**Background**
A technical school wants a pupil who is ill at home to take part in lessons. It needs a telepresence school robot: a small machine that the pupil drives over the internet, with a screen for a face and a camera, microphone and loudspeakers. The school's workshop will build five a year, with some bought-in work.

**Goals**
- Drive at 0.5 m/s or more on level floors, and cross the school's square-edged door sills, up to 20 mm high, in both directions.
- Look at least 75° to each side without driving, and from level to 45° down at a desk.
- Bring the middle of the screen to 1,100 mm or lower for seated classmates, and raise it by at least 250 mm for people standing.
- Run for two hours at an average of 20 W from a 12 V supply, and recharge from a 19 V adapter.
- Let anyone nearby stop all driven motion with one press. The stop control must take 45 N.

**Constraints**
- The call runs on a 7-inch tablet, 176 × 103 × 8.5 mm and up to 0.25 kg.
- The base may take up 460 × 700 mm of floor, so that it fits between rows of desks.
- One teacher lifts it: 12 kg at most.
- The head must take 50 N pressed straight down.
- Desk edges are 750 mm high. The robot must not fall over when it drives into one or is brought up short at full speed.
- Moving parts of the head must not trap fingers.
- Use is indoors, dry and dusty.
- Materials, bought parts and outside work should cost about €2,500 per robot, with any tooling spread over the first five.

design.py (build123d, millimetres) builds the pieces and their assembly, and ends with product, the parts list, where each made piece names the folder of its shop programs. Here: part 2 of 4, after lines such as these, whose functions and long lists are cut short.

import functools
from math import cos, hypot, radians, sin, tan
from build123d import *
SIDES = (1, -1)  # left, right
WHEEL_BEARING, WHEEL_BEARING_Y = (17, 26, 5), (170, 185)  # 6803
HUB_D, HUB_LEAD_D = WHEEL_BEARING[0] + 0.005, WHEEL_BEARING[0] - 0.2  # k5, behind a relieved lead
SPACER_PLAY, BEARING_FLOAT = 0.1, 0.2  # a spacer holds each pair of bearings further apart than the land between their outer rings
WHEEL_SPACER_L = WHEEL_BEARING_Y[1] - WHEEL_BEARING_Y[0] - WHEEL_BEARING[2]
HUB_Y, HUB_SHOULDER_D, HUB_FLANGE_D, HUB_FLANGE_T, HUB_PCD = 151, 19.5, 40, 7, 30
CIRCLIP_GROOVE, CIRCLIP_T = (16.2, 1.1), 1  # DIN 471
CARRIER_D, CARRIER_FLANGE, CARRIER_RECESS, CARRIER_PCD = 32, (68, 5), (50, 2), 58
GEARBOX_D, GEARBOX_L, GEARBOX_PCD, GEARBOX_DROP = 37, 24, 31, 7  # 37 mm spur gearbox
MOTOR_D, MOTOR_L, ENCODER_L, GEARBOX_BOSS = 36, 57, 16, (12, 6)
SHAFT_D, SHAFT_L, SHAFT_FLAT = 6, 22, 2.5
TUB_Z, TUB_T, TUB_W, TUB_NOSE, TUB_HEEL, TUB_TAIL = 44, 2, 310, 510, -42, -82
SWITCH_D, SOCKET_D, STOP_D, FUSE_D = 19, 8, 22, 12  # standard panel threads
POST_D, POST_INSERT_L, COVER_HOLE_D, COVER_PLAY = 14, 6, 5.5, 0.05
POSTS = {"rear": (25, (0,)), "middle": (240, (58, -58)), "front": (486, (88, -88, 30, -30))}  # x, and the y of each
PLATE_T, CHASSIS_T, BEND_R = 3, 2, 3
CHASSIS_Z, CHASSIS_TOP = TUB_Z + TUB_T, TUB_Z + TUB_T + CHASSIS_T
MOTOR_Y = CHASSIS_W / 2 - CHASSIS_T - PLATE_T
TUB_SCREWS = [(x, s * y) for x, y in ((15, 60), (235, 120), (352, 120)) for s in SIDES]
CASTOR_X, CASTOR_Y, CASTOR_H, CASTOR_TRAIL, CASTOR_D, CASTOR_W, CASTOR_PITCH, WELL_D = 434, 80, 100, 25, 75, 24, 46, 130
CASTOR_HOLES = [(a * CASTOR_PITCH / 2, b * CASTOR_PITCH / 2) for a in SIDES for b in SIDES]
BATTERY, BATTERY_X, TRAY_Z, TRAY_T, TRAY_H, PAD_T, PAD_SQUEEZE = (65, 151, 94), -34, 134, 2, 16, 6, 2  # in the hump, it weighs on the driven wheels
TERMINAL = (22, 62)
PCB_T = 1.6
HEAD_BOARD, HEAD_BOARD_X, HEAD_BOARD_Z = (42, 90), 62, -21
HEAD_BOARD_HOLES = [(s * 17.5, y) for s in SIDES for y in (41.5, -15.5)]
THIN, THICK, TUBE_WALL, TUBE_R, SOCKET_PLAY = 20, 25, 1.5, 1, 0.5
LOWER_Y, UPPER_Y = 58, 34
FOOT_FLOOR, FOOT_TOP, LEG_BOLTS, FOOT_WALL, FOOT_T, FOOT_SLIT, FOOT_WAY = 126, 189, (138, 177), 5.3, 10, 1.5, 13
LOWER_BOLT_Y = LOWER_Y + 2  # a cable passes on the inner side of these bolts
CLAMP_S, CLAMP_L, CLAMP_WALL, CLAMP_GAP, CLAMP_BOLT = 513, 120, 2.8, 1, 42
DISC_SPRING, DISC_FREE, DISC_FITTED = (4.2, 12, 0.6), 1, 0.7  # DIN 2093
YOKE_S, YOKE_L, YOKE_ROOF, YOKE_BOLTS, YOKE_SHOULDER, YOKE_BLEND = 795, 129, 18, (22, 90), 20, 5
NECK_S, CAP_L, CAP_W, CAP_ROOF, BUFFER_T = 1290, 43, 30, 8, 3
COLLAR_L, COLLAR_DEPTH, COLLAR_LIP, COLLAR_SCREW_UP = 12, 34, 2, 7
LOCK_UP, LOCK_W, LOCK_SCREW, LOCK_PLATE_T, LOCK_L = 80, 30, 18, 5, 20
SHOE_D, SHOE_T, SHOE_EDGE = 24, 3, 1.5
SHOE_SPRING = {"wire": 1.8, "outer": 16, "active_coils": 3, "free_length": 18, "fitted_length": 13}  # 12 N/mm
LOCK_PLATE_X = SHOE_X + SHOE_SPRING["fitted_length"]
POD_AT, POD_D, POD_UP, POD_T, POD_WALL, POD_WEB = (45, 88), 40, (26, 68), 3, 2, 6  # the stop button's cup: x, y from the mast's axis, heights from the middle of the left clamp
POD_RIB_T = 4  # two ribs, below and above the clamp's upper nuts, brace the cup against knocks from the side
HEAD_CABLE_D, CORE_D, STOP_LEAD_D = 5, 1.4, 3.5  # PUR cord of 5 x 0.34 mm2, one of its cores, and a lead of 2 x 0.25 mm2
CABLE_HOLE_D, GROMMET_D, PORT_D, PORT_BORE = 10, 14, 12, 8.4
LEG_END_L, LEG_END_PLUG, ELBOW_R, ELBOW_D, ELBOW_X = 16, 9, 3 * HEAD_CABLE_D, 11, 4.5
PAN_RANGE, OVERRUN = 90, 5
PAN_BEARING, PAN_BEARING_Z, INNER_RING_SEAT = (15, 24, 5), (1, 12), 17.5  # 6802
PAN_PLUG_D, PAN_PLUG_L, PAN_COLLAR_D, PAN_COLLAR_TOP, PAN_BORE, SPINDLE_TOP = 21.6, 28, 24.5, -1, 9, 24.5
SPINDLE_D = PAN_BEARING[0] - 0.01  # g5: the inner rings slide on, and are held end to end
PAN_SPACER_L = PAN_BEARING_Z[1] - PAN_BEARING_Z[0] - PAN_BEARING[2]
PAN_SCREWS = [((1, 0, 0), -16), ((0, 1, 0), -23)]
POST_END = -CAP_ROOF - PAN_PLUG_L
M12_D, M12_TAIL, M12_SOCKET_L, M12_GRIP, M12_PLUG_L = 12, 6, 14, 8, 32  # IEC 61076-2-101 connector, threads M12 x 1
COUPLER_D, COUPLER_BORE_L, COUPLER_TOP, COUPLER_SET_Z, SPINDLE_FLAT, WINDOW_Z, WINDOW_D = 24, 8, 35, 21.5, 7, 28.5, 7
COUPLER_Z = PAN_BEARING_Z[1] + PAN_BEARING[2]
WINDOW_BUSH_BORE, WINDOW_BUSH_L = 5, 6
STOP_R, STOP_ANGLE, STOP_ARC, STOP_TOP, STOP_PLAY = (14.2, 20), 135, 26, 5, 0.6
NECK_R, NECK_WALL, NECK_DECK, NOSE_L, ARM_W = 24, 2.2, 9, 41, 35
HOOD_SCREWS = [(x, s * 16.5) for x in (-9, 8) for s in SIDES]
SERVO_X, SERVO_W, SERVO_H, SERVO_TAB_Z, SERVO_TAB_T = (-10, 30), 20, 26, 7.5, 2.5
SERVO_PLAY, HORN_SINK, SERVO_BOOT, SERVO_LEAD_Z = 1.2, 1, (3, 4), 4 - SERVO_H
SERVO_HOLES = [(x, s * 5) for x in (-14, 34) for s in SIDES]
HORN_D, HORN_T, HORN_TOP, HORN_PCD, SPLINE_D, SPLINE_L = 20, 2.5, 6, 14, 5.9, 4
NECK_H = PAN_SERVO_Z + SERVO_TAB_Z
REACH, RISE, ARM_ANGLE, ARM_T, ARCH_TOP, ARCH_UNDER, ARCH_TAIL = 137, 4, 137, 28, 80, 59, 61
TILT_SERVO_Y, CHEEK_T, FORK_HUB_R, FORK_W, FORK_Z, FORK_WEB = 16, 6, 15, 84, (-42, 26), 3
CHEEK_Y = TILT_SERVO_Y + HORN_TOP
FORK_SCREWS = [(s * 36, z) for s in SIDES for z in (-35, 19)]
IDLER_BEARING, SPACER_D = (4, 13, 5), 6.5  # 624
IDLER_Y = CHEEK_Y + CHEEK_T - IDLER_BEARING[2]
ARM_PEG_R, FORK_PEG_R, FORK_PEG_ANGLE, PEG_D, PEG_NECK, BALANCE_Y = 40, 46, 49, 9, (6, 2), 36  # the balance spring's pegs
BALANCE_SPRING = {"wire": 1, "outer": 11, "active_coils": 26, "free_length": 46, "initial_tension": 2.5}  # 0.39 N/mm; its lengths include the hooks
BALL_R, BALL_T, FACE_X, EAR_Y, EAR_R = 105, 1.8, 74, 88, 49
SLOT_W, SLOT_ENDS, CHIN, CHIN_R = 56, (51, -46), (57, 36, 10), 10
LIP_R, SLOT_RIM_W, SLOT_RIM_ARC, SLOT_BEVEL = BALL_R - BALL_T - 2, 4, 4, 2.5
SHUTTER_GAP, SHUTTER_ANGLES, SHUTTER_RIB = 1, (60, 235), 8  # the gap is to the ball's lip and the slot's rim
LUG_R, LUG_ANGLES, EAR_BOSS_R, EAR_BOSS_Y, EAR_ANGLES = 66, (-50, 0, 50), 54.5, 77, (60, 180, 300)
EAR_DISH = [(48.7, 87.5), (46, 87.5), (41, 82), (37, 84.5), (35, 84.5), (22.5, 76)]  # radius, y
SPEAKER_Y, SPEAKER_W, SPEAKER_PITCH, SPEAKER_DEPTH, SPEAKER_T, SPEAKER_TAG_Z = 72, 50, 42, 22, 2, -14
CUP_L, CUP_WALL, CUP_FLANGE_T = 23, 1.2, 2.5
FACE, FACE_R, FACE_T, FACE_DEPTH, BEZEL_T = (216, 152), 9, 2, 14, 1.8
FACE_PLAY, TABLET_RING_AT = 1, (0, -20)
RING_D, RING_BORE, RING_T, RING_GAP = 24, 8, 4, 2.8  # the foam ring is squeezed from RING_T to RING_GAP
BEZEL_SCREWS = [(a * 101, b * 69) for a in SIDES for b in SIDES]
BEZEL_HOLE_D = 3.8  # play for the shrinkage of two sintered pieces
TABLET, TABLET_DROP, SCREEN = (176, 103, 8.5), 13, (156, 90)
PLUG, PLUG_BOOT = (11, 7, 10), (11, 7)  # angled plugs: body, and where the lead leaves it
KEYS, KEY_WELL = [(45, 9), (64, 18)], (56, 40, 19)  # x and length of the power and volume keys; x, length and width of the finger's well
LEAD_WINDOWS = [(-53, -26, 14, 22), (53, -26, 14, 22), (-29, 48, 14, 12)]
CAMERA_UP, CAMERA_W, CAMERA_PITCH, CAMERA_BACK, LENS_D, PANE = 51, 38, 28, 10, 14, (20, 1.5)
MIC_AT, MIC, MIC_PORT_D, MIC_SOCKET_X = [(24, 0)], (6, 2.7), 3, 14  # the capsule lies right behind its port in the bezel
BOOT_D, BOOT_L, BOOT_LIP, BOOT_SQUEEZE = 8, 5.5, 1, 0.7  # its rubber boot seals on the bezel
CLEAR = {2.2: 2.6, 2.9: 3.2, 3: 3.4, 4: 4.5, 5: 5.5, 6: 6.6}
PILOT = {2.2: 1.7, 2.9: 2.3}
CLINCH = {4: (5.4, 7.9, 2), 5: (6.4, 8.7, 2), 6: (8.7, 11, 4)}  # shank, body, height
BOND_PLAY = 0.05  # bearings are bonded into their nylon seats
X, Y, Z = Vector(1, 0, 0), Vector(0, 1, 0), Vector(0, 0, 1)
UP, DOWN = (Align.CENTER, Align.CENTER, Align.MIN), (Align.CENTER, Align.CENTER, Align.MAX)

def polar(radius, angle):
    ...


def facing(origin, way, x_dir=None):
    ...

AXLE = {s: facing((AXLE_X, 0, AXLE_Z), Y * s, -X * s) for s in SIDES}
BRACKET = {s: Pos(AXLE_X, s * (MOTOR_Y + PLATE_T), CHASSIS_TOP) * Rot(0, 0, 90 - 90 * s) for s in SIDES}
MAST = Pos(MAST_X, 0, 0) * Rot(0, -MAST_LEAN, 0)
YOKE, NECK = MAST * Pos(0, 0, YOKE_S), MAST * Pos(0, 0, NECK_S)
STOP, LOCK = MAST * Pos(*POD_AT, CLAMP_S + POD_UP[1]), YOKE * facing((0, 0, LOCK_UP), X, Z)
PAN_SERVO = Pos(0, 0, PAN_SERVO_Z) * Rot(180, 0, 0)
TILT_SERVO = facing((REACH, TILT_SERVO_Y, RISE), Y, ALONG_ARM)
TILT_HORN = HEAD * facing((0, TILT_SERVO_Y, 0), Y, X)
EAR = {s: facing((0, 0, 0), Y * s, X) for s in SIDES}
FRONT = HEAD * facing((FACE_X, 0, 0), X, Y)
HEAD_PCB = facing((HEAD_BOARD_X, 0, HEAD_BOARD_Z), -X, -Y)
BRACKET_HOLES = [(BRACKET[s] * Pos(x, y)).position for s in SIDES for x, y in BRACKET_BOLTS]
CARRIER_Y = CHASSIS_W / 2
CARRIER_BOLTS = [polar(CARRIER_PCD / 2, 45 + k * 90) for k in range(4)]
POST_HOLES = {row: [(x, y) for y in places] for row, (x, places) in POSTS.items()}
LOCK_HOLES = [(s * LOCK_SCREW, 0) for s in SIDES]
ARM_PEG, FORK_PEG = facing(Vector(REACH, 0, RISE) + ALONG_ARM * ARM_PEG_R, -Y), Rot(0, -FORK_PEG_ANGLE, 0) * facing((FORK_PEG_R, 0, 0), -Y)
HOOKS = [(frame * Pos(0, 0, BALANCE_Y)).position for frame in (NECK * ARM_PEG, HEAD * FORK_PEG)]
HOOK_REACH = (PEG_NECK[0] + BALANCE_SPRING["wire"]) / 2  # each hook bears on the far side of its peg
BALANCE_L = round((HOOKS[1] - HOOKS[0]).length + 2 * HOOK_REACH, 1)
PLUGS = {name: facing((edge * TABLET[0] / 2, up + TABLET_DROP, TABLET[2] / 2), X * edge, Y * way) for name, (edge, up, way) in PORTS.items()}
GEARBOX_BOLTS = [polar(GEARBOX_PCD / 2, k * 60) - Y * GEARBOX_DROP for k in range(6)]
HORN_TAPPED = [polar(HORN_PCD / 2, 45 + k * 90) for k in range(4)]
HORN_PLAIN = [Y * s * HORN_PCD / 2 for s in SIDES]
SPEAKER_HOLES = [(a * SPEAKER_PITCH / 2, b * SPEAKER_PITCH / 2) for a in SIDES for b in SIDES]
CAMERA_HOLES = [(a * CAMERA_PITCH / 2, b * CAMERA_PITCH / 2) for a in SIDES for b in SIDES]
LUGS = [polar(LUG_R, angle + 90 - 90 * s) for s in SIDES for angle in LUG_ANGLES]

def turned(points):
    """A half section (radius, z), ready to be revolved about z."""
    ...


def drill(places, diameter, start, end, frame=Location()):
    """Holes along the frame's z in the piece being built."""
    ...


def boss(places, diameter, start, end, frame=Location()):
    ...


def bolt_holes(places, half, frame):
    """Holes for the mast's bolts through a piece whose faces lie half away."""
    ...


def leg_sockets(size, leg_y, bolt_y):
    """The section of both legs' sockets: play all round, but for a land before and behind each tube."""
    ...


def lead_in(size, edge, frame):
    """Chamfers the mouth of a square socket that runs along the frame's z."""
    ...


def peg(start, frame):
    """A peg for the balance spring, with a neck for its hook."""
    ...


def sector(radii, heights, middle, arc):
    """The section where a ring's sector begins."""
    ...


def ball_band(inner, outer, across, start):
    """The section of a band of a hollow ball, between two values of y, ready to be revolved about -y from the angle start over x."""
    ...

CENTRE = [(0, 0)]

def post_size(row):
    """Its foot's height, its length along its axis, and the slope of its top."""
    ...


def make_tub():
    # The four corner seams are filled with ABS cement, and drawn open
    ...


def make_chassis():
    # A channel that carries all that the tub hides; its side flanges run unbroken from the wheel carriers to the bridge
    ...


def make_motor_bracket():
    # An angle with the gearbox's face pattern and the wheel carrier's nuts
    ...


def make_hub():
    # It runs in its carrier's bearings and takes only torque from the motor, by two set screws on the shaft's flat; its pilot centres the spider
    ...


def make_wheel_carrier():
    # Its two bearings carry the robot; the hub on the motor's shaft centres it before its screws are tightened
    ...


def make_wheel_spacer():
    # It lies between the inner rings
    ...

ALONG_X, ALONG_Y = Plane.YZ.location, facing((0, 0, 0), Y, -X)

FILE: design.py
def make_leg_end():
    # A hollow plug under the upper leg
    plug, port = THICK - 2 * TUBE_WALL - SOCKET_PLAY, Pos(0, 0, -LEG_END_L / 2) * ALONG_Y
    spout = LOWER_Y - UPPER_Y - THIN / 2 + TUBE_WALL + 0.5
    with BuildPart() as end:
        with BuildSketch():
            RectangleRounded(THICK, THICK, 2)
        extrude(amount=-LEG_END_L)
        fillet(end.edges().group_by(Axis.Z)[0], 1.5)
        Box(plug, plug, LEG_END_PLUG, align=UP)
        chamfer(end.edges().group_by(Axis.Z)[-1], 0.5)
        boss(CENTRE, PORT_D - 0.6, 0, spout, port)
        with Locations((0, 0, 2 - LEG_END_L)):
            Box(plug - 3, plug - 3, LEG_END_L + LEG_END_PLUG, align=UP, mode=Mode.SUBTRACT)
        drill(CENTRE, PORT_BORE, 0, spout, port)
        fillet(end.edges().filter_by(GeomType.CIRCLE).filter_by(lambda e: abs(e.radius - PORT_BORE / 2) < 0.01), 0.6)
    return end.part


def make_cord_guide():
    # The right leg's end, with an elbow that aims the head cord at the column's mouth, and a post to tie it to
    start, bore, body = Vector(-ELBOW_X, -THICK / 2, -LEG_END_L / 2), HEAD_CABLE_D + 1, make_leg_end()
    mouth = Pos(start + (Z - Y) * ELBOW_R)
    with BuildPart() as guide:
        add(body)
        with BuildSketch(Plane(start, z_dir=Y)):
            Circle(ELBOW_D / 2)
            Circle(bore / 2, mode=Mode.SUBTRACT)
        revolve(axis=Axis(start + Z * ELBOW_R, -X), revolution_arc=90)
        boss([(0, bore / 2 + 1)], 2.8, 0, 7, mouth)
        boss([(0, bore / 2 + 1.6)], 4, 7, 9, mouth)
        drill(CENTRE, bore, 0, 9, mouth)
        drill(CENTRE, bore, 0, 5, facing(start, Y))
    return guide.part


def make_leg_clamp():
    # One half
    with BuildPart() as clamp:
        with BuildSketch():
            for y, size in ((UPPER_Y, THICK), (LOWER_Y, THIN)):
                with Locations((0, y)):
                    RectangleRounded(size + 2 * CLAMP_WALL, size + 2 * CLAMP_WALL, 5)
            with Locations((0, (UPPER_Y + LOWER_Y) / 2)):
                Rectangle(THIN + 2 * CLAMP_WALL, LOWER_Y - UPPER_Y)
        extrude(amount=CLAMP_L / 2, both=True)
        chamfer(clamp.edges().group_by(Axis.Z)[0] + clamp.edges().group_by(Axis.Z)[-1], 1)
        for y, bolt_y, size in ((UPPER_Y, UPPER_Y, THICK), (LOWER_Y, LOWER_BOLT_Y, THIN)):
            with Locations((0, y)):
                Box(size, size + SOCKET_PLAY, CLAMP_L, mode=Mode.SUBTRACT)
            bolt_holes([(bolt_y, s * CLAMP_BOLT) for s in SIDES], THICK, ALONG_X)
        split(bisect_by=Plane.YZ.offset(CLAMP_GAP / 2))
    return clamp.part


def make_stop_clamp():
    # The left clamp's front half. Its cup holds the stop button 600 above the floor, and 250 under all that the lowered head sweeps
    root, half = Vector(THIN / 4, LOWER_Y + THIN / 2 + CLAMP_WALL / 2), make_leg_clamp()
    out = Vector(POD_AT) - root
    reach, top = out.length - POD_D / 2 + POD_WALL / 2, CLAMP_L / 2 - 2
    with BuildPart() as clamp:
        add(half)
        with BuildSketch(Plane(root, out, out.cross(Z))):
            Polygon((0, -POD_UP[0] / 2), (reach, POD_UP[0]), (reach, top), (0, top), align=None)
        extrude(amount=POD_WEB / 2, both=True)
        with BuildSketch(Plane.XY.offset(POD_UP[0]), Plane.XY.offset(top - POD_RIB_T)):
            Polygon(root, (THICK / 2, UPPER_Y - THICK / 4), Vector(POD_AT) - Y * (POD_D - POD_WALL) / 2, POD_AT, align=None)
        extrude(amount=POD_RIB_T)
        for y, size in ((UPPER_Y, THICK), (LOWER_Y, THIN)):
            with Locations((0, y)):
                Box(size, size + SOCKET_PLAY, CLAMP_L, mode=Mode.SUBTRACT)
        boss([POD_AT], POD_D, *POD_UP)
        fillet(clamp.edges().group_by(Axis.Z)[-1], POD_T)
        drill([POD_AT], POD_D - 2 * POD_WALL, POD_UP[0], POD_UP[1] - POD_T)
        drill([POD_AT], STOP_D + 0.4, *POD_UP)
        drill([(UPPER_Y, 0)], GROMMET_D + 1, 0, THICK, ALONG_X)  # for the stop lead's grommet
    return clamp.part


def lock_outline():
    with BuildSketch() as outline:
        SlotOverall(2 * LOCK_SCREW + 16, LOCK_W)
    return outline.sketch


def make_yoke():
    depth, socket, lock = THICK + 2 * CLAMP_WALL, THICK + SOCKET_PLAY, YOKE.inverse() * LOCK
    with BuildPart() as yoke:
        with BuildSketch(Plane.YZ) as front:
            Rectangle(2 * UPPER_Y + depth, YOKE_L, align=(Align.CENTER, Align.MIN))
            fillet(front.vertices().group_by(Axis.Y)[-1], YOKE_SHOULDER)
        extrude(amount=depth / 2, both=True)
        fillet([e for face in yoke.faces().filter_by(Plane.YZ) for e in face.edges() if e.center().Z > 1], YOKE_BLEND)
        with BuildSketch(Plane.XY.offset(YOKE_L)):  # the buffer's seat
            RectangleRounded(depth, depth + YOKE_BLEND, 3)
        extrude(amount=-YOKE_SHOULDER)
        extrude(lock * lock_outline(), amount=LOCK_PLATE_X)
        Box(socket, socket, YOKE_L, align=UP, mode=Mode.SUBTRACT)
        extrude(leg_sockets(THICK, UPPER_Y, UPPER_Y), amount=YOKE_L - YOKE_ROOF, mode=Mode.SUBTRACT)
        for mouth in (*(Pos(0, s * UPPER_Y) for s in SIDES), facing((0, 0, YOKE_L), -Z, X)):
            lead_in(THICK, 0.4, mouth)
        Box(2 * depth, CAP_W + 1, COLLAR_L, align=UP, mode=Mode.SUBTRACT)  # the collar's notch
        drill(CENTRE, SHOE_D + 0.8, 0, LOCK_PLATE_X, lock)
        drill(LOCK_HOLES, 5, LOCK_PLATE_X - 10, LOCK_PLATE_X, lock)  # for M4 inserts
        bolt_holes([(s * UPPER_Y, up) for s in SIDES for up in YOKE_BOLTS], depth / 2, ALONG_X)
    return yoke.part


def make_shoe():
    # It spreads the force of spring and thumb screw to the column's side walls
    with BuildPart() as shoe:
        Cylinder(SHOE_D / 2, SHOE_T, align=UP)
        chamfer(shoe.edges().group_by(Axis.Z)[-1], SHOE_EDGE)
    return shoe.part


def make_shoe_spring():
    # It keeps the shoe dragging on the unlocked column
    return sleeve(SHOE_SPRING["outer"] - 2 * SHOE_SPRING["wire"], SHOE_SPRING["outer"], 0, SHOE_SPRING["fitted_length"])


def make_lock_plate():
    # It shuts the spring in, and carries the thumb screw's nut
    outline = lock_outline()
    with BuildPart() as plate:
        extrude(outline, amount=LOCK_PLATE_T)
        drill(CENTRE, CLINCH[6][0], 0, LOCK_PLATE_T)
        drill(LOCK_HOLES, CLEAR[4], 0, LOCK_PLATE_T)
    return plate.part


def make_buffer():
    # It lands on the yoke when the column is down
    with BuildPart() as buffer:
        with BuildSketch():
            RectangleRounded(CAP_W + 1, CAP_W + 1, 4)
            Rectangle(THICK + SOCKET_PLAY, THICK + SOCKET_PLAY, mode=Mode.SUBTRACT)
        extrude(amount=BUFFER_T)
    return buffer.part


# Neck

def make_column_cap():
    with BuildPart() as cap:
        with Locations((0, 0, -CAP_L)):
            Box(CAP_W, CAP_W, CAP_L + PAN_COLLAR_TOP, align=UP)
        revolve(sector(STOP_R, (PAN_COLLAR_TOP, STOP_TOP), STOP_ANGLE, STOP_ARC), Axis.Z, STOP_ARC)
        with BuildSketch():
            RectangleRounded(CAP_W, CAP_W, 3)
        extrude(amount=CAP_L, both=True, mode=Mode.INTERSECT)
        with Locations((0, 0, -CAP_ROOF)):
            Box(THICK + SOCKET_PLAY, THICK + SOCKET_PLAY, CAP_L, align=DOWN, mode=Mode.SUBTRACT)
        chamfer(cap.faces().sort_by(Axis.Z)[0].inner_wires()[0].edges(), 0.5)
        drill(CENTRE, PAN_COLLAR_D + 0.7, -CAP_L, 0)
        for way, z in PAN_SCREWS:
            drill(CENTRE, CLEAR[4], 0, CAP_W, facing((0, 0, z), way))
    return cap.part


def make_pan_post():
    # A plug for the column and a hollow spindle for the bearings
    bore, plug, collar, seat, spindle = PAN_BORE / 2, PAN_PLUG_D / 2, PAN_COLLAR_D / 2, INNER_RING_SEAT / 2, SPINDLE_D / 2
    bottom, edge = POST_END, 0.5
    with BuildPart() as post:
        revolve(turned([(bore, bottom), (plug - edge, bottom), (plug, bottom + edge), (plug, -CAP_ROOF), (collar, -CAP_ROOF), (collar, PAN_COLLAR_TOP),
                        (seat, PAN_COLLAR_TOP), (seat, PAN_BEARING_Z[0]), (spindle, PAN_BEARING_Z[0]), (spindle, SPINDLE_TOP - edge),
                        (spindle - edge, SPINDLE_TOP), (bore, SPINDLE_TOP)]), Axis.Z)
        with Locations((SPINDLE_FLAT, 0, COUPLER_SET_Z - 3)):
            Box(2, PAN_BEARING[0], 8, align=(Align.MIN, Align.CENTER, Align.MIN), mode=Mode.SUBTRACT)
        for way, z in PAN_SCREWS:
            drill(CENTRE, 4, 0, PAN_PLUG_D, facing((0, 0, z), way))  # M4
        drill(CENTRE, M12_D, bottom, bottom + M12_TAIL + 1.5)  # M12 x 1, for the head's socket
        drill(CENTRE, M12_D - 1, bottom, bottom + M12_TAIL + 3)
    return post.part


def make_pan_spacer():
    # It lies between the inner rings
    return sleeve(PAN_BEARING[0] + SPACER_PLAY, INNER_RING_SEAT, 0, PAN_SPACER_L)


def make_pan_coupler():
    # It holds the bearings down and ties the servo's horn to the post
    length, bore, outside, seat = COUPLER_TOP - COUPLER_Z, PAN_BEARING[0] / 2 + 0.02, COUPLER_D / 2, INNER_RING_SEAT / 2
    with BuildPart() as coupler:
        revolve(turned([(bore + 0.3, 0), (seat, 0), (seat, 1), (outside - 0.3, 1), (outside, 1.3), (outside, length - 0.3), (outside - 0.3, length),
                        (PAN_BORE / 2, length), (PAN_BORE / 2, COUPLER_BORE_L), (bore, COUPLER_BORE_L), (bore, 0.3)]), Axis.Z)
        drill([(0, COUPLER_SET_Z - COUPLER_Z)], 4, 0, COUPLER_D, ALONG_X)  # M4
        drill([(0, WINDOW_Z - COUPLER_Z)], WINDOW_D, 0, COUPLER_D, ALONG_X)
        drill(HORN_PLAIN, 3, length - 7, length)  # M3
    return coupler.part


def make_coupler_bush():
    # It keeps the head's wires off the edges of the coupler's window
    with BuildPart() as bush:
        Cylinder(WINDOW_D / 2 - 0.15, WINDOW_BUSH_L, align=UP)
        drill(CENTRE, WINDOW_BUSH_BORE, 0, WINDOW_BUSH_L)
        fillet(bush.edges().filter_by(GeomType.CIRCLE).sort_by(SortBy.RADIUS)[:2], 0.4)
    return bush.part


def neck_plan(length, inset=0):
    with BuildSketch() as plan:
        Circle(NECK_R - inset)
        Rectangle(length - inset, ARM_W - 2 * inset, align=(Align.MIN, Align.CENTER))
        fillet(plan.vertices().filter_by(lambda v: 0 < v.X < NECK_R), 10 + inset)
    return plan.sketch


def make_neck():
    deck_z, seat, floor = NECK_H - NECK_DECK, PAN_BEARING[1] + BOND_PLAY, PAN_BEARING_Z[1] - BEARING_FLOAT
    with BuildPart() as neck:
        extrude(neck_plan(NOSE_L), amount=NECK_H)
        with BuildSketch(Plane.XZ):
            Polygon((12, 0), (NOSE_L, 0), (NOSE_L, deck_z), (12, 20), align=None)
        extrude(amount=NECK_R, both=True, mode=Mode.SUBTRACT)
        Cylinder(NECK_R, NECK_H, align=UP)
        fillet(neck.edges().group_by(Axis.Z)[0], 1.5)
        drill(CENTRE, 2 * (NECK_R - NECK_WALL), COUPLER_Z, deck_z)
        revolve(turned([(0, 0), (seat / 2 + 0.5, 0), (seat / 2, 0.5), (seat / 2, PAN_BEARING_Z[0] + PAN_BEARING[2]), (seat / 2 - 1.3, PAN_BEARING_Z[0] + PAN_BEARING[2]),
                        (seat / 2 - 1.3, floor), (seat / 2, floor), (seat / 2, COUPLER_Z - 0.5), (seat / 2 + 0.3, COUPLER_Z),
                        (seat / 2 + 0.3, NECK_H), (0, NECK_H)]), Axis.Z, mode=Mode.SUBTRACT)
        with BuildSketch(Plane.XY.offset(deck_z - 2)):  # the servo's pocket and the cable's way beside it
            with Locations((sum(SERVO_X) / 2, 0)):
                Rectangle(SERVO_X[1] - SERVO_X[0] + SERVO_PLAY, SERVO_W + SERVO_PLAY)
            with Locations((18, 0)):
                RectangleRounded(12, ARM_W - 2 * NECK_WALL, 2)
        extrude(amount=NECK_DECK + 2, mode=Mode.SUBTRACT)
        track = 2 * (PAN_RANGE + OVERRUN) + STOP_ARC  # for the cap's stop
        revolve(sector((STOP_R[0] - STOP_PLAY, STOP_R[1] + STOP_PLAY), (0, STOP_TOP + STOP_PLAY), STOP_ANGLE, track), Axis.Z, track, mode=Mode.SUBTRACT)
        drill([(0, COUPLER_SET_Z)], 6, 0, NOSE_L, ALONG_X)  # for the set screw's key
        drill(SERVO_HOLES, PILOT[2.9], deck_z + 1.3, NECK_H)
        drill(HOOD_SCREWS, 4, NECK_H - 7, NECK_H)  # for M3 inserts
    return neck.part


def arm_side(inset, reach):
    """The arm from the side: up from the neck, over the arch and down to reach short of the ball's centre."""
    centre, along, half = Vector(REACH, RISE), polar(1, ARM_ANGLE), ARM_T / 2 - inset
    over, under = (centre + polar(s * half, ARM_ANGLE - 90) for s in SIDES)
    level = lambda start, height: start + along * ((height - start.Y) / along.Y)
    top, tail, nose = ARCH_TOP - inset, inset - NECK_R - 1, NOSE_L - inset
    crown, knee, throat = Vector(0, top), level(over, top), level(under, ARCH_UNDER + inset)
    with BuildSketch(Plane.XZ) as side:
        Polygon((tail, NECK_H), (nose, NECK_H), (nose, ARCH_UNDER + inset), throat, under + along * reach, over + along * reach, knee, crown, (tail, ARCH_TAIL - inset / 2), align=None)
        for corner, radius in ((knee, 55 - inset), (crown, 55 - inset), (throat, 12 + inset), (Vector(nose, ARCH_UNDER + inset), 5 + inset)):
            fillet(side.vertices().sort_by_distance(corner)[0], radius)
        if reach < 0:
            fillet(side.vertices().sort_by_distance(centre)[:2], 5)
    return side.sketch

def make_tilt_arm():
    pad = -SERVO_TAB_Z - SERVO_TAB_T
    with BuildPart(mode=Mode.PRIVATE) as room:
        extrude(neck_plan(2 * REACH, NECK_WALL), amount=ARCH_TOP)
        extrude(arm_side(NECK_WALL, SERVO_X[1] + 11), amount=NECK_R, both=True, mode=Mode.INTERSECT)
        drill(HOOD_SCREWS, 9, 0, ARCH_TOP)
    with BuildPart() as arm:
        extrude(Pos(0, 0, -REACH) * neck_plan(2 * REACH), amount=2 * REACH)
        extrude(arm_side(0, -21), amount=NECK_R + 1, both=True, mode=Mode.INTERSECT)
        roof = [f for f in arm.faces() if f.normal_at().Z > 0.5 and f.center().X < REACH]
        fillet([e for e in arm.edges() if sum(any(e.is_same(own) for own in f.edges()) for f in roof) == 1 and e.center().X < REACH], 3.5)
        # The shutter closes the ball's slot above and below the arm at every tilt; its ribs go on from the arm's walls
        outer, half, (start, end) = LIP_R - SHUTTER_GAP, SLOT_W / 2 + SLOT_RIM_W, SHUTTER_ANGLES
        ribs = [ball_band(outer - SHUTTER_RIB, outer - BALL_T / 2, (y, y + NECK_WALL), start) for y in (-ARM_W / 2, ARM_W / 2 - NECK_WALL)]
        for section in (ball_band(outer - BALL_T, outer, (-half, half), start), *ribs):
            revolve(Pos(REACH, 0, RISE) * section, Axis((REACH, 0, RISE), -Y), end - start)
        add(room.part, mode=Mode.SUBTRACT)
        with Locations(TILT_SERVO * Pos(SERVO_X[1] + 9, 0, pad)):
            Box(80, 2 * ARM_T, 20, align=(Align.MAX, Align.CENTER, Align.MIN), mode=Mode.SUBTRACT)
        with Locations(TILT_SERVO * Pos(sum(SERVO_X) / 2, 0, 0)):
            Box(SERVO_X[1] - SERVO_X[0] + SERVO_PLAY, SERVO_W + SERVO_PLAY, SERVO_H + 0.5, align=DOWN, mode=Mode.SUBTRACT)
        with Locations(TILT_SERVO * Pos(SERVO_X[1] + 6, 0, SERVO_LEAD_Z - 0.5)):  # the servo's plug goes ahead through this tunnel
            Box(16, 11, 7, mode=Mode.SUBTRACT)
        with Locations(TILT_SERVO * Pos(SERVO_X[1], 0, SERVO_LEAD_Z)):  # its boot and lead follow down this groove
            Box(2 * (SERVO_BOOT[0] + 4), SERVO_BOOT[1] + 0.6, SERVO_H, align=UP, mode=Mode.SUBTRACT)
        with BuildSketch(Plane(TILT_SERVO * facing((58, 0, -TILT_SERVO_Y), Y, X))):  # the cables' window
            RectangleRounded(26, 22, 6)
        extrude(amount=ARM_T, mode=Mode.SUBTRACT)
        drill(SERVO_HOLES, PILOT[2.9], pad - 7.8, pad, TILT_SERVO)
        idler = facing((REACH, 0, RISE), -Y)
        boss(CENTRE, 14, ARM_W / 2 - 1, CHEEK_Y - 2, idler)
        drill(CENTRE, 5, CHEEK_Y - 10, CHEEK_Y, idler)  # for an M4 insert
        peg(ARM_W / 2 - 1, ARM_PEG)
        drill(HOOD_SCREWS, CLEAR[3], NECK_H, ARCH_TOP)
        drill(HOOD_SCREWS, 6.2, NECK_H + 5, ARCH_TOP)
    return arm.part


# Head

def make_fork():
    # The servo's horn drives one cheek; the other runs on a bearing
    web, seat = FACE_X - FORK_WEB, IDLER_BEARING[1] + BOND_PLAY
    with BuildPart() as fork:
        with BuildSketch(Plane.XZ.offset(CHEEK_Y), Plane.XZ.offset(-CHEEK_Y - CHEEK_T)) as cheek:
            Polygon((0, -FORK_HUB_R + 1), (FACE_X, FORK_Z[0]), (FACE_X, FORK_Z[1]), (0, FORK_HUB_R - 1), align=None)
            Circle(FORK_HUB_R)
            Polygon((20, -12), (web - 8, -28), (web - 8, 15), (20, 8), align=None, mode=Mode.SUBTRACT)
            fillet(cheek.face().inner_wires()[0].vertices(), 5)
        extrude(amount=CHEEK_T)
        with BuildSketch(Plane.XZ.offset(CHEEK_Y)) as lobe:  # for the balance spring
            tip = polar(FORK_PEG_R, FORK_PEG_ANGLE)
            Polygon((tip.X - 18, 14), (tip.X + 18, 17), tip + Y * 14, align=None)
            fillet(lobe.vertices().sort_by(Axis.Y)[-1], PEG_D / 2 + 1.5)
        extrude(amount=CHEEK_T)
        peg(CHEEK_Y, FORK_PEG)
        with BuildSketch(Plane.YZ.offset(web)):
            with Locations((0, sum(FORK_Z) / 2)):
                RectangleRounded(FORK_W, FORK_Z[1] - FORK_Z[0], 6)
                RectangleRounded(24, 44, 6, mode=Mode.SUBTRACT)
        extrude(amount=FORK_WEB)
        boss(FORK_SCREWS, 9, FACE_X - 9, FACE_X, ALONG_X)
        drill(FORK_SCREWS, 4, FACE_X - 7, FACE_X, ALONG_X)  # for M3 inserts
        boss(HEAD_BOARD_HOLES, 5.5, HEAD_BOARD_X - web, 0, HEAD_PCB)
        drill(HEAD_BOARD_HOLES, PILOT[2.2], -6.5, 0, HEAD_PCB)
        drill(HORN_TAPPED, CLEAR[3], CHEEK_Y, CHEEK_Y + CHEEK_T, EAR[1])
        drill(CENTRE, 6.4, CHEEK_Y, CHEEK_Y + CHEEK_T, EAR[1])
        drill(CENTRE, HORN_D + 1, CHEEK_Y + CHEEK_T - HORN_SINK, CHEEK_Y + CHEEK_T, EAR[1])
        drill(CENTRE, IDLER_BEARING[1] - 2, CHEEK_Y, IDLER_Y, EAR[-1])
        drill(CENTRE, seat, IDLER_Y, CHEEK_Y + CHEEK_T, EAR[-1])
        chamfer(fork.edges().filter_by(GeomType.CIRCLE).filter_by(lambda e: abs(e.radius - seat / 2) < 0.01).sort_by(Axis.Y)[0], 0.4)
    return fork.part


def make_balance_spring():
    # It takes the face's 0.35 N m to within 0.1 at every tilt, which the servo's gears hold when it is off
    coil = sleeve(BALANCE_SPRING["outer"] - 2 * BALANCE_SPRING["wire"], BALANCE_SPRING["outer"], 0, BALANCE_L)
    with BuildPart() as spring:
        add(coil)
        drill([(0, HOOK_REACH), (0, BALANCE_L - HOOK_REACH)], PEG_NECK[0], -BALANCE_SPRING["outer"], BALANCE_SPRING["outer"], ALONG_Y)
    return spring.part


def make_idler_spacer():
    # It bears on the inner ring only
    with BuildPart() as spacer:
        Cylinder(SPACER_D / 2, IDLER_Y - CHEEK_Y + 2, align=UP)
        drill(CENTRE, 4.2, 0, CHEEK_Y)
    return spacer.part


def ball_half(lip):
    # The left half; its lip reaches under the other one. A rim round the slot runs close over the shutter, and its bevelled ends lift a finger out.
    inner, flat = BALL_R - BALL_T, EAR_Y - 2
    rim_start, rim_arc = 180 - SLOT_ENDS[0] - SLOT_RIM_ARC, SLOT_ENDS[0] - SLOT_ENDS[1] + 2 * SLOT_RIM_ARC
    rim = lambda radius, y: (radius ** 2 - y ** 2) ** 0.5
    with BuildPart(mode=Mode.PRIVATE) as lugs:
        with BuildSketch(Plane.YZ.offset(FACE_X)):
            for angle in LUG_ANGLES:
                with Locations(polar(LUG_R + 12, angle)):
                    SlotCenterToCenter(24, 8, rotation=angle)
        extrude(amount=-10)
        Sphere(BALL_R - BALL_T / 2, mode=Mode.INTERSECT)
    with BuildPart(mode=Mode.PRIVATE) as chin:  # it blends the ball into the face's lower edge
        with BuildSketch(Plane.YZ.offset(FACE_X)) as jaw:
            with Locations((0, -FACE[1] / 2)):
                Rectangle(*CHIN[:2], align=Align.MIN)
            fillet(jaw.vertices().group_by(Axis.X)[-1].sort_by(Axis.Y)[0], CHIN_R)
        extrude(amount=-CHIN[2])
        Sphere(BALL_R - BALL_T / 2, rotation=(0, 0, 180), mode=Mode.SUBTRACT)
    with BuildPart() as half:
        with BuildSketch():
            with BuildLine():
                RadiusArc((-BALL_R, 0), (-rim(BALL_R, EAR_Y), EAR_Y), BALL_R)
                Polyline((-rim(BALL_R, EAR_Y), EAR_Y), (-EAR_R, EAR_Y), (-EAR_R, flat), (-rim(inner, flat), flat))
                RadiusArc((-inner, 0), (-rim(inner, flat), flat), inner)
                Line((-inner, 0), (-BALL_R, 0))
            make_face()
        revolve(axis=Axis.Y)
        revolve(ball_band(LIP_R, BALL_R - BALL_T / 2, (0, SLOT_W / 2 + SLOT_RIM_W), rim_start), -Axis.Y, rim_arc)
        if lip:
            with BuildSketch(Plane.XY.rotated((0, 180.5 - rim_start, 0))):
                Polygon((0.4 - inner, -4), (1 - inner, -5), (-LIP_R, -5), (-LIP_R, 5), (-inner, 9), (-inner - 0.5, 1), (0.4 - inner, 1), align=None)
            revolve(axis=Axis.Y, revolution_arc=359 - rim_arc)
        split(bisect_by=Plane.YZ.offset(FACE_X), keep=Keep.BOTTOM)
        with BuildSketch(Plane.XZ):
            Polygon((0, 0), *(polar(2 * BALL_R, 180 - angle) for angle in (SLOT_ENDS[0], 0, SLOT_ENDS[1])), align=None)
        extrude(amount=SLOT_W / 2, both=True, mode=Mode.SUBTRACT)
        on_skin = half.edges().filter_by(lambda e: abs((e @ 0.5).length - BALL_R) < 0.01)
        chamfer(on_skin.filter_by(lambda e: (e @ 0.5).X < 0 and 1 < (e @ 0.5).Y < SLOT_W / 2 - 1), SLOT_BEVEL)
        add([lugs.part, chin.part])
        drill(LUGS[:len(LUG_ANGLES)], PILOT[2.9], FACE_X - 8.5, FACE_X, ALONG_X)
        ear_bosses = [polar(EAR_BOSS_R, angle) for angle in EAR_ANGLES]
        boss(ear_bosses, 7, EAR_BOSS_Y, flat + 0.5, EAR[1])
        drill(ear_bosses, PILOT[2.9], EAR_BOSS_Y, flat - 0.3, EAR[1])
    return half.part


def make_left_shell():
    return ball_half(lip=True)


def make_right_shell():
    with BuildPart() as shell:
        add(mirror(ball_half(lip=False), Plane.XZ, mode=Mode.PRIVATE))
    return shell.part


def make_ear():
    (outside, _), (mouth, _), base = EAR_DISH[0], EAR_DISH[-1], EAR_BOSS_Y - 2
    back = [(mouth, SPEAKER_Y), (mouth + 2, SPEAKER_Y), (mouth + 2, base), (36, 82.5), (41.3, 79.5), (outside - 1.8, 85), (outside - 1.8, base), (outside, base)]
    tabs = [polar(EAR_BOSS_R, angle) for angle in EAR_ANGLES]
    with BuildPart() as ear:
        revolve(turned(EAR_DISH + back), Axis.Z)
        with BuildSketch(Plane.XY.offset(base)):
            for angle in EAR_ANGLES:
                with Locations(polar(EAR_BOSS_R - 3, angle)):
                    SlotCenterToCenter(6, 8, rotation=angle)
            Circle(outside - 1, mode=Mode.SUBTRACT)
        extrude(amount=2)
        boss(SPEAKER_HOLES, 5.5, SPEAKER_Y, SPEAKER_Y + 6.8)
        drill(SPEAKER_HOLES, PILOT[2.2], SPEAKER_Y, SPEAKER_Y + 5.5)
        drill(tabs, CLEAR[2.9], base, EAR_BOSS_Y)
    return ear.part


def make_speaker_cup():
    # It shuts the loudspeaker's back off from the ball and the microphone
    with BuildPart() as cup:
        with BuildSketch():
            RectangleRounded(SPEAKER_W + 1, SPEAKER_W + 1, 4)
        extrude(amount=-CUP_FLANGE_T)
        boss(CENTRE, SPEAKER_W, -CUP_L, 0)
        fillet(cup.edges().group_by(Axis.Z)[0], CUP_WALL)
        drill(CENTRE, SPEAKER_W - 2 * CUP_WALL, CUP_WALL - CUP_L, 0)
        drill(SPEAKER_HOLES, CLEAR[2.2], -CUP_FLANGE_T, 0)
        drill([(0, SPEAKER_TAG_Z + SPEAKER_T)], 3, 0, SPEAKER_W, ALONG_X)  # for the lead
    return cup.part


def make_foam_ring():
    # It presses the tablet to the bezel
    return sleeve(RING_BORE, RING_D, 0, RING_T)


def make_face_plate():
    bed = FACE_DEPTH - TABLET[2]
    camera = Pos(0, CAMERA_UP, 0)
    with BuildPart() as plate:
        with BuildSketch():
            RectangleRounded(*FACE, FACE_R)
        extrude(amount=FACE_DEPTH)
        with BuildSketch(Plane.XY.offset(FACE_T)):
            RectangleRounded(FACE[0] - 3, FACE[1] - 3, FACE_R - 1.5)
            with Locations(*BEZEL_SCREWS):
                Circle(6, mode=Mode.SUBTRACT)
        extrude(amount=FACE_DEPTH, mode=Mode.SUBTRACT)
        with BuildSketch(Plane.XY.offset(FACE_T)):  # ribs, notched for the tablet
            with GridLocations(160, 0, 2, 1):
                Rectangle(1.6, FACE[1] - 2)
            with Locations((0, 8), (0, -59)):
                Rectangle(FACE[0] - 2, 1.6)
        extrude(amount=FACE_DEPTH - FACE_T - 2)
        with Locations((0, -TABLET_DROP, bed - FACE_PLAY / 2)):
            Box(TABLET[0] + FACE_PLAY, TABLET[1] + FACE_PLAY, FACE_DEPTH, align=UP, mode=Mode.SUBTRACT)
        boss([TABLET_RING_AT], RING_D, FACE_T, bed - RING_GAP)
        with Locations((-80, -36, FACE_T), (80, -36, FACE_T), (-80, 49, FACE_T)):  # the tablet leads' ways
            Box(4, 12, FACE_DEPTH, align=UP, mode=Mode.SUBTRACT)
        with BuildSketch():
            for x, y, width, height in LEAD_WINDOWS:
                with Locations((x, y)):
                    RectangleRounded(width, height, 5)
        extrude(amount=FACE_T, mode=Mode.SUBTRACT)
        boss(MIC_AT, BOOT_D + 4, FACE_T, FACE_DEPTH - 1, camera)
        boss(CAMERA_HOLES, 5.5, -CAMERA_BACK, 0, camera)
        drill(CAMERA_HOLES, PILOT[2.2], -CAMERA_BACK, 6.5 - CAMERA_BACK, camera)
        drill(CENTRE, LENS_D + 1, 0, FACE_T, camera)
        drill(MIC_AT, BOOT_D + 0.4, FACE_DEPTH - BOOT_L + BOOT_SQUEEZE, FACE_DEPTH, camera)  # the microphone's seat
        drill(MIC_AT, 5.5, 0, FACE_DEPTH, camera)  # for its plug
        drill(FORK_SCREWS, CLEAR[3], 0, FACE_T)
        drill(LUGS, CLEAR[2.9], 0, FACE_T)
        drill(BEZEL_SCREWS, 4, FACE_DEPTH - 8, FACE_DEPTH)  # for M3 inserts
    return plate.part


def make_bezel():
    # It holds the tablet in its ribs
    outside = [size + FACE_PLAY + 2 * BEZEL_T for size in FACE]
    with BuildPart() as bezel:
        with BuildSketch():
            RectangleRounded(*outside, FACE_R + FACE_PLAY / 2 + BEZEL_T)
        extrude(amount=FACE_DEPTH + BEZEL_T)
        fillet(bezel.edges().group_by(Axis.Z)[-1], 1.5)
        with BuildSketch():
            RectangleRounded(FACE[0] + FACE_PLAY, FACE[1] + FACE_PLAY, FACE_R + FACE_PLAY / 2)
        extrude(amount=FACE_DEPTH, mode=Mode.SUBTRACT)
        with Locations((0, FACE_R, 0)):  # the skirt stays deep only as the lip below
            Box(outside[0], outside[1], FACE_DEPTH - 5, align=UP, mode=Mode.SUBTRACT)
        with BuildSketch(Plane.XY.offset(FACE_DEPTH)):
            with Locations((0, -TABLET_DROP)):
                RectangleRounded(*SCREEN, 3)
        extrude(amount=BEZEL_T, mode=Mode.SUBTRACT)
        camera = Pos(0, CAMERA_UP, FACE_DEPTH)
        boss(CENTRE, PANE[0] + 3, -PANE[1], 0, camera)
        drill(CENTRE, PANE[0] + 0.6, -PANE[1], 0, camera)
        drill(CENTRE, LENS_D + 2, 0, BEZEL_T, camera)
        drill(MIC_AT, MIC_PORT_D, 0, BEZEL_T, camera)  # the microphone's port
        x, length, width = KEY_WELL
        edge, floor, from_edge = TABLET[1] / 2 - TABLET_DROP, FACE_DEPTH - TABLET[2] + 1, (Align.CENTER, Align.MIN, Align.MIN)
        with Locations((x, edge + 1.5, floor - 1.2)):  # a well lets a finger reach the tablet's keys
            Box(length + 2.4, width - 0.3, FACE_DEPTH - floor + 1.2, align=from_edge)
        with Locations((x, edge, floor)):
            Box(length, width, FACE_DEPTH, align=from_edge, mode=Mode.SUBTRACT)
        drill(BEZEL_SCREWS, BEZEL_HOLE_D, FACE_DEPTH, FACE_DEPTH + BEZEL_T)
    return bezel.part


def make_window():
    # The pane before the camera
    with BuildPart() as window:
        Cylinder(PANE[0] / 2, PANE[1], align=UP)
    return window.part


# Bought units, to their catalogue sizes

def make_gearmotor():
    centre = [(0, -GEARBOX_DROP)]
    with BuildPart() as motor:
        boss(centre, GEARBOX_D, -GEARBOX_L, 0)
        boss(centre, MOTOR_D, -GEARBOX_L - MOTOR_L, -GEARBOX_L)
        boss(centre, MOTOR_D - 2, -GEARBOX_L - MOTOR_L - ENCODER_L, -GEARBOX_L - MOTOR_L)
        fillet(motor.edges().group_by(Axis.Z)[0], 2)
        boss(CENTRE, GEARBOX_BOSS[0], 0, GEARBOX_BOSS[1])
        drill(CENTRE, SHAFT_D + 0.06, -12, GEARBOX_BOSS[1])
        drill(GEARBOX_BOLTS, 3, -6, 0)
    return motor.part


def make_motor_shaft():
    with BuildPart() as shaft:
        boss(CENTRE, SHAFT_D - 0.02, -12, SHAFT_L)
        chamfer(shaft.edges().group_by(Axis.Z)[-1], 0.4)
        with Locations((0, SHAFT_FLAT, GEARBOX_BOSS[1] + 1)):
            Box(SHAFT_D, 2, SHAFT_L, align=(Align.CENTER, Align.MIN, Align.MIN), mode=Mode.SUBTRACT)
    return shaft.part


def make_castor_plate():
    with BuildPart() as plate:
        with BuildSketch():
            RectangleRounded(CASTOR_PITCH + 14, CASTOR_PITCH + 14, 6)
        extrude(amount=-2.5)
        boss(CENTRE, 44, -9, -2.5)
        boss(CENTRE, 10, -17, -9)
        boss(CENTRE, 16, -19, -17)
        drill(CASTOR_HOLES, CLEAR[5], -2.5, 0)
    return plate.part


def make_castor_fork():
    axle, half = Vector(-CASTOR_TRAIL, CASTOR_D / 2 - CASTOR_H), CASTOR_W / 2 + 1
    with BuildPart() as fork:
        boss(CENTRE, 48, -16.9, -9.05)
        with BuildSketch(Plane.XZ.offset(half), Plane.XZ.offset(-half - 2)):
            Polygon((-18, -16), axle + Vector(-8, 2), axle + Vector(6, -5), (18, -16), align=None)
            with Locations(axle):
                Circle(9)
        extrude(amount=2)
        boss([axle], 6, -half - 3, half + 3, Plane.XZ.location)
        drill(CENTRE, 10.1, -17, -9)
    return fork.part


def make_castor_wheel():
    with BuildPart() as wheel:
        Cylinder(CASTOR_D / 2, CASTOR_W)
        fillet(wheel.edges().filter_by(GeomType.CIRCLE), 6)
        boss(CENTRE, 18, -CASTOR_W / 2 - 0.8, CASTOR_W / 2 + 0.8)
        drill(CENTRE, 6.1, -CASTOR_W, CASTOR_W)
    return wheel.part


def make_battery():
    with BuildPart() as battery:
        Box(*BATTERY, align=UP)
        fillet(battery.edges().filter_by(Axis.Z), 3)
        with Locations(*((s * TERMINAL[0], TERMINAL[1], BATTERY[2]) for s in SIDES)):
            Box(6.3, 0.8, 8, align=UP)
    return battery.part


def panel_part(thread, head, body, button=None, tags=True):
    """Head (diameter, height) on z = 0, a threaded barrel, and two tags or nothing behind it."""
    with BuildPart() as part:
        boss(CENTRE, head[0], 0, head[1])
        if button:
            boss(CENTRE, button[0], head[1], head[1] + button[1])
        fillet(part.edges().group_by(Axis.Z)[-1], 0.8 if not button else button[1] / 2.5)
        boss(CENTRE, thread, -12, 0)
        boss(CENTRE, thread - 1.5, -body, -12)
        if tags:
            with Locations(*((s * thread / 5, 0, -body) for s in SIDES)):
                Box(0.6, 3, 6, align=DOWN)
    return part.part


def make_main_switch():
    return panel_part(SWITCH_D, (23, 2), 28, (16, 1.5))


def make_stop_button():
    return panel_part(STOP_D, (26, 12), 30, (32, 10), tags=False)


def make_fuse_holder():
    return panel_part(FUSE_D, (15, 3), 28, (12, 6))


def make_charging_socket():
    with BuildPart() as socket:
        boss(CENTRE, 10, 0, 2)
        boss(CENTRE, SOCKET_D, -8, 0)
        boss(CENTRE, 6.5, -13, -8)
        drill(CENTRE, 5.6, -7, 2)
        boss(CENTRE, 2, -7, 0)
    return socket.part


def make_grommet():
    bore, neck, flange = 3, CABLE_HOLE_D / 2, GROMMET_D / 2
    with BuildPart() as ring:
        revolve(turned([(bore, -TUBE_WALL - 1), (5.8, -TUBE_WALL - 1), (5.8, -TUBE_WALL), (neck, -TUBE_WALL), (neck, 0), (flange, 0), (flange, 1.5), (bore, 1.5)]), Axis.Z)
    return ring.part


def tube_plug(size):
    with BuildPart() as plug:
        with BuildSketch():
            RectangleRounded(size, size, 2)
        extrude(amount=3)
        fillet(plug.edges().group_by(Axis.Z)[-1], 1.5)
        Box(size - 2 * TUBE_WALL, size - 2 * TUBE_WALL, 11, align=DOWN)
        Box(size - 6, size - 6, 11, align=DOWN, mode=Mode.SUBTRACT)
    return plug.part


def make_cable_tie():
    loop = HEAD_CABLE_D + 3
    with BuildPart() as tie:
        boss(CENTRE, loop + 2, 0, 2.5)
        with Locations((loop / 2 + 2.3, 0, -1.5)):
            Box(4, 4.5, 4, align=UP)
        drill(CENTRE, loop, -2, 4)
    return tie.part


def make_circlip():
    with BuildPart() as clip:
        boss([(0, 0.6)], CIRCLIP_GROOVE[0] + 3.6, -CIRCLIP_T, 0)
        boss([(s * 2.8, -10.2) for s in SIDES], 3.6, -CIRCLIP_T, 0)
        drill(CENTRE, CIRCLIP_GROOVE[0], -CIRCLIP_T, 0)
        drill([(s * 2.8, -10.2) for s in SIDES], 1.7, -CIRCLIP_T, 0)
        Box(1.6, HUB_D, CIRCLIP_T, align=(Align.CENTER, Align.MAX, Align.MAX), mode=Mode.SUBTRACT)
    return clip.part


def make_head_socket():
    with BuildPart() as socket:
        with BuildSketch():
            RegularPolygon(8, 6, major_radius=False)
        extrude(amount=-3)
        boss(CENTRE, M12_D, 0, M12_TAIL)
        boss(CENTRE, 14.5, -M12_SOCKET_L, -3)
        drill(CENTRE, M12_D, -M12_SOCKET_L, M12_GRIP - M12_SOCKET_L + 1)
    return socket.part


def make_cord_plug():
    with BuildPart() as plug:
        revolve(turned([(0, M12_GRIP), (M12_D / 2, M12_GRIP), (M12_D / 2, 0), (7.5, 0), (7.5, -9), (6.5, -9), (6.5, -24), (4, -M12_PLUG_L), (0, -M12_PLUG_L)]), Axis.Z)
    return plug.part


def plug_stem(name, frame=Location(), mode=Mode.ADD, grip=0):
    """A micro-USB plug's shell, or the barrel of a 2.5 power plug or a 3.5 jack; a socket's springs make it narrower by the grip."""
    with Locations(frame):
        if name == "USB":
            Box(6.9 - grip, 1.9 - grip, 5.5, align=DOWN, mode=mode)
        else:
            diameter, length = {"power": (2.5, 9), "sound": (3.5, 14)}[name]
            Cylinder((diameter - grip) / 2, length, align=DOWN, mode=mode)


def angled_plug(name):
    with BuildPart() as plug:
        Box(*PLUG, align=UP)
        fillet(plug.edges().group_by(Axis.Z)[-1], 1.5)
        boss([(0, PLUG_BOOT[1])], 4.5, 0, PLUG_BOOT[0], ALONG_X)
        plug_stem(name)
    return plug.part


def make_thumb_screw():
    with BuildPart() as screw:
        boss(CENTRE, 22, 0, 9)
        chamfer(screw.edges().filter_by(GeomType.CIRCLE), 1)
        drill([polar(12.5, k * 45) for k in range(8)], 6, 0, 9)
        boss(CENTRE, 6, -LOCK_L, 0)
    return screw.part


def spline():
    with BuildSketch() as teeth:
        Polygon(*(polar(SPLINE_D / 2 - 0.25 * (k % 2), k * 360 / 50) for k in range(50)), align=None)
    return teeth.sketch


def make_servo():
    length, middle = SERVO_X[1] - SERVO_X[0], sum(SERVO_X) / 2
    with BuildPart() as servo:
        with BuildSketch(Plane.XY.offset(-SERVO_H)):
            with Locations((middle, 0)):
                RectangleRounded(length, SERVO_W, 1.5)
        extrude(amount=SERVO_H - 2)
        with BuildSketch(Plane.XY.offset(-SERVO_TAB_Z)):
            with Locations((middle, 0)):
                RectangleRounded(length + 14, SERVO_W - 2, 2)
        extrude(amount=-SERVO_TAB_T)
        boss(CENTRE, 13, -2, 0)
        boss([(0, SERVO_LEAD_Z)], SERVO_BOOT[1], SERVO_X[1], SERVO_X[1] + SERVO_BOOT[0], ALONG_X)
        drill(CENTRE, SPLINE_D + 0.16, -6, 0)
        drill(SERVO_HOLES, CLEAR[3], -SERVO_H, 0)
    return servo.part


def make_servo_shaft():
    with BuildPart() as shaft:
        extrude(spline(), amount=SPLINE_L)
        boss(CENTRE, SPLINE_D + 0.1, -6, 0)
        drill(CENTRE, 3, -2, SPLINE_L)
    return shaft.part


def make_servo_horn():
    with BuildPart() as horn:
        boss(CENTRE, HORN_D, HORN_TOP - HORN_T, HORN_TOP)
        boss(CENTRE, 8, 0.5, HORN_TOP)
        extrude(spline(), amount=SPLINE_L, mode=Mode.SUBTRACT)
        drill(CENTRE + HORN_PLAIN, 3.2, 0, HORN_TOP)
        drill(HORN_TAPPED, 3, 0, HORN_TOP)
    return horn.part


def make_speaker():
    with BuildPart() as speaker:
        with BuildSketch():
            RectangleRounded(SPEAKER_W, SPEAKER_W, 4)
        extrude(amount=-SPEAKER_T)
        revolve(turned([(0, -2), (23, -2), (15, -11), (15, -SPEAKER_DEPTH), (0, -SPEAKER_DEPTH)]), Axis.Z)
        revolve(turned([(0, 0), (22, 0), (20.5, -1), (19, -0.3), (8, -6), (5, -4.3), (0, -3.6)]), Axis.Z, mode=Mode.SUBTRACT)
        drill(SPEAKER_HOLES, CLEAR[2.2], -SPEAKER_T, 0)
    return speaker.part


def make_camera():
    with BuildPart() as camera:
        Box(CAMERA_W, CAMERA_W, PCB_T, align=DOWN)
        fillet(camera.edges().filter_by(Axis.Z), 3)
        Box(17, 17, 7, align=UP)
        boss(CENTRE, LENS_D, 7, CAMERA_BACK + FACE_DEPTH - PANE[1] - 1)
        with Locations((0, -12, -PCB_T)):
            Box(10, 4.5, 5, align=DOWN)
        with Locations((MIC_SOCKET_X, 0, -PCB_T)):
            Box(3.2, 4.3, 5, align=DOWN)
        drill(CAMERA_HOLES, CLEAR[2.2], -PCB_T, 0)
    return camera.part


def make_microphone():
    with BuildPart() as capsule:
        Cylinder(MIC[0] / 2, MIC[1], align=DOWN)
    return capsule.part


def make_microphone_boot():
    with BuildPart() as boot:
        boss(CENTRE, BOOT_D, BOOT_LIP - BOOT_L, BOOT_LIP)
        drill(CENTRE, MIC[0], -MIC[1], 0)
        drill(CENTRE, MIC[0] - 2, BOOT_LIP - BOOT_L, BOOT_LIP)
    return boot.part


def make_tablet():
    with BuildPart() as tablet:
        with BuildSketch():
            RectangleRounded(*TABLET[:2], 8)
        extrude(amount=TABLET[2])
        fillet(tablet.edges().group_by(Axis.Z)[0], 2)
        for x, length in KEYS:
            with Locations((x, TABLET[1] / 2, TABLET[2] / 2 + 0.5)):
                Box(length, 1.6, 2.2)
        for name, frame in PLUGS.items():
            plug_stem(name, frame, Mode.SUBTRACT, grip=0.04)
    return tablet.part


# Standard parts

def screw(d, length, head, height, key, dome=0.3):
    with BuildPart() as part:
        boss(CENTRE, head, 0, height)
        fillet(part.edges().group_by(Axis.Z)[-1], dome)
        boss(CENTRE, d, -length, 0)
        with BuildSketch(Plane.XY.offset(height)):
            RegularPolygon(key / 2, 6, major_radius=False)
        extrude(amount=-0.55 * height, mode=Mode.SUBTRACT)
    return part.part


def button_screw(d, length):
    return screw(d, length, 1.9 * d, 0.55 * d, {3: 2, 4: 2.5, 5: 3}[d], 0.45 * d)


def flanged_screw(d, length):
    body = screw(d, length, 1.9 * d, 0.55 * d, 2.5, 0.3 * d)
    with BuildPart() as part:
        add(body)
        boss(CENTRE, 2.35 * d, 0, 0.2 * d)
    return part.part


def cap_screw(d, length):
    return screw(d, length, {3: 5.5, 6: 10}[d], d, {3: 2.5, 6: 5}[d])


def tapping_screw(d, length):
    return screw(d, length, 1.9 * d, 0.83 * d, 0.6 * d, 0.35 * d)


def set_screw(d, length):
    with BuildPart() as part:
        boss(CENTRE, d, -length, 0)
        with BuildSketch():
            RegularPolygon(d / 4, 6, major_radius=False)
        extrude(amount=-d / 2, mode=Mode.SUBTRACT)
    return part.part


def nut(d, across, height):
    with BuildPart() as part:
        with BuildSketch():
            RegularPolygon(across / 2, 6, major_radius=False)
            Circle(d / 2, mode=Mode.SUBTRACT)
        extrude(amount=height)
    return part.part


def flanged_nyloc_nut(d, across, height, flange):
    body = nut(d, across, d)
    with BuildPart() as part:
        add(body)
        boss(CENTRE, flange, 0, 0.2 * d)
        boss(CENTRE, across - 0.4, d, height)
        drill(CENTRE, d, 0, height)
    return part.part


def sleeve(bore, outside, start, end):
    with BuildPart() as part:
        boss(CENTRE, outside, start, end)
        drill(CENTRE, bore, start, end)
    return part.part


def make_disc_spring():
    # Drawn free; its nut stands at the fitted height
    bore, outside, t = DISC_SPRING
    with BuildPart() as disc:
        revolve(turned([(outside / 2, 0), (outside / 2, t), (bore / 2, DISC_FREE), (bore / 2, DISC_FREE - t)]), Axis.Z)
    return disc.part


def clinch_nut(d):
    with BuildPart() as part:
        boss(CENTRE, CLINCH[d][1], 0, CLINCH[d][2])
        boss(CENTRE, CLINCH[d][0], -0.9, 0)
        drill(CENTRE, d, -0.9, CLINCH[d][2])
    return part.part


def bearing_rings(bore, outside, width):
    race = bore + 0.32 * (outside - bore)
    return sleeve(bore, race, 0, width), sleeve(race + 0.1, outside, 0, width)


if __name__ == "__main__":
    def on(frame, places, z, flip=False):
        """Places for parts that stand on the frame's z, or hang from it."""
        return [frame * Pos(Vector(p).X, Vector(p).Y, z) * Rot(180 * flip, 0, 0) for p in places]

    def each(places, piece):
        return [place * piece for place in places]

    WORLD = Location()
    LEGS = {s: MAST * Rot(0, 0, 90 - 90 * s) for s in SIDES}
    ACROSS = MAST * ALONG_X
    LOWER_BOLTS, UPPER_BOLTS = ([(s * y, CLAMP_S + k * CLAMP_BOLT) for s in SIDES for k in SIDES] for y in (LOWER_BOLT_Y, UPPER_Y))
    YOKE_HOLES = [(s * UPPER_Y, YOKE_S + up) for s in SIDES for up in YOKE_BOLTS]
    FOOT_HOLES = [(s * LOWER_BOLT_Y, up) for s in SIDES for up in LEG_BOLTS]
    EAR_HOLES = [polar(EAR_BOSS_R, angle) for angle in EAR_ANGLES]
    THIN_FACE, THICK_FACE = (size / 2 + CLAMP_WALL for size in (THIN, THICK))
    BOLTED = [(FOOT_HOLES, THIN / 2 + FOOT_WALL), (UPPER_BOLTS + YOKE_HOLES, THICK_FACE)]
    NUT_SEATS = [p for places, face in [*BOLTED, (LOWER_BOLTS, THIN_FACE)] for p in on(ACROSS, places, face)]
    POST_FEET = [Pos(x, y, post_size(row)[0]) for row in POSTS for x, y in POST_HOLES[row]]
    SCREEN_BED = FRONT * Pos(0, -TABLET_DROP, FACE_DEPTH - TABLET[2])
    STRETCH = (HOOKS[1] - HOOKS[0]).normalized()
    BALANCE = facing(HOOKS[0] - STRETCH * HOOK_REACH, STRETCH, STRETCH.cross(Y))
    COLLAR_PINS = [YOKE * facing((s * COLLAR_DEPTH / 2, 0, COLLAR_SCREW_UP), X * s) for s in SIDES]
    SERVOS = [NECK * PAN_SERVO, NECK * TILT_SERVO]
    HORNS = [NECK * PAN_SERVO, TILT_HORN]
    pan_inner, pan_outer = bearing_rings(*PAN_BEARING)
    idler_inner, idler_outer = bearing_rings(*IDLER_BEARING)
    wheel_inner, wheel_outer = bearing_rings(*WHEEL_BEARING)

    m3_insert, m4_insert, m4_short_insert, m4_nut = sleeve(3, 4, -6, 0), sleeve(4, 5, -8, 0), sleeve(4, 5, -POST_INSERT_L, 0), flanged_nyloc_nut(4, 7, 6, 10)
    small_tapping, tapping = tapping_screw(2.2, 6.5), tapping_screw(2.9, 9.5)

    assembly = Compound(children=[
        Pos(0, 0, TUB_Z) * make_tub(),  # Tub-1
        Pos(0, 0, CHASSIS_Z) * make_chassis(),  # Chassis-1
        *each(on(WORLD, TUB_SCREWS, CHASSIS_TOP), clinch_nut(4)),  # Tub nut
        *each(on(WORLD, TUB_SCREWS, TUB_Z, True), button_screw(4, 8)),  # Tub screw
        *each(BRACKET.values(), make_motor_bracket()),  # Motor bracket
        *each(on(WORLD, BRACKET_HOLES, CHASSIS_TOP + PLATE_T), clinch_nut(5)),  # Bracket nut
        *each(on(WORLD, BRACKET_HOLES, CHASSIS_Z, True), button_screw(5, 8)),  # Bracket screw
        *each([AXLE[s] * Pos(0, 0, MOTOR_Y) for s in SIDES], make_gearmotor()),  # Gearmotor
        *each([AXLE[s] * Pos(0, 0, MOTOR_Y) for s in SIDES], make_motor_shaft()),  # Motor shaft
        *each([p for s in SIDES for p in on(AXLE[s], GEARBOX_BOLTS, MOTOR_Y + PLATE_T)], button_screw(3, 8)),  # Motor screw
        *each([AXLE[s] * Pos(0, 0, CARRIER_Y) for s in SIDES], make_wheel_carrier()),  # Wheel carrier
        *each([p for s in SIDES for p in on(AXLE[s], CARRIER_BOLTS, MOTOR_Y, True)], clinch_nut(4)),  # Carrier nut
        *each([p for s in SIDES for p in on(AXLE[s], CARRIER_BOLTS, CARRIER_Y + CARRIER_FLANGE[1])], button_screw(4, 12)),  # Carrier screw
        *each([AXLE[s] * Pos(0, 0, y) for s in SIDES for y in WHEEL_BEARING_Y], wheel_inner),  # Wheel bearing inner
        *each([AXLE[s] * Pos(0, 0, y) for s in SIDES for y in WHEEL_BEARING_Y], wheel_outer),  # Wheel bearing outer
        *each([AXLE[s] * Pos(0, 0, WHEEL_BEARING_Y[1] - WHEEL_SPACER_L) for s in SIDES], make_wheel_spacer()),  # Wheel spacer
        *each([AXLE[s] * Pos(0, 0, HUB_Y) for s in SIDES], make_hub()),  # Hub
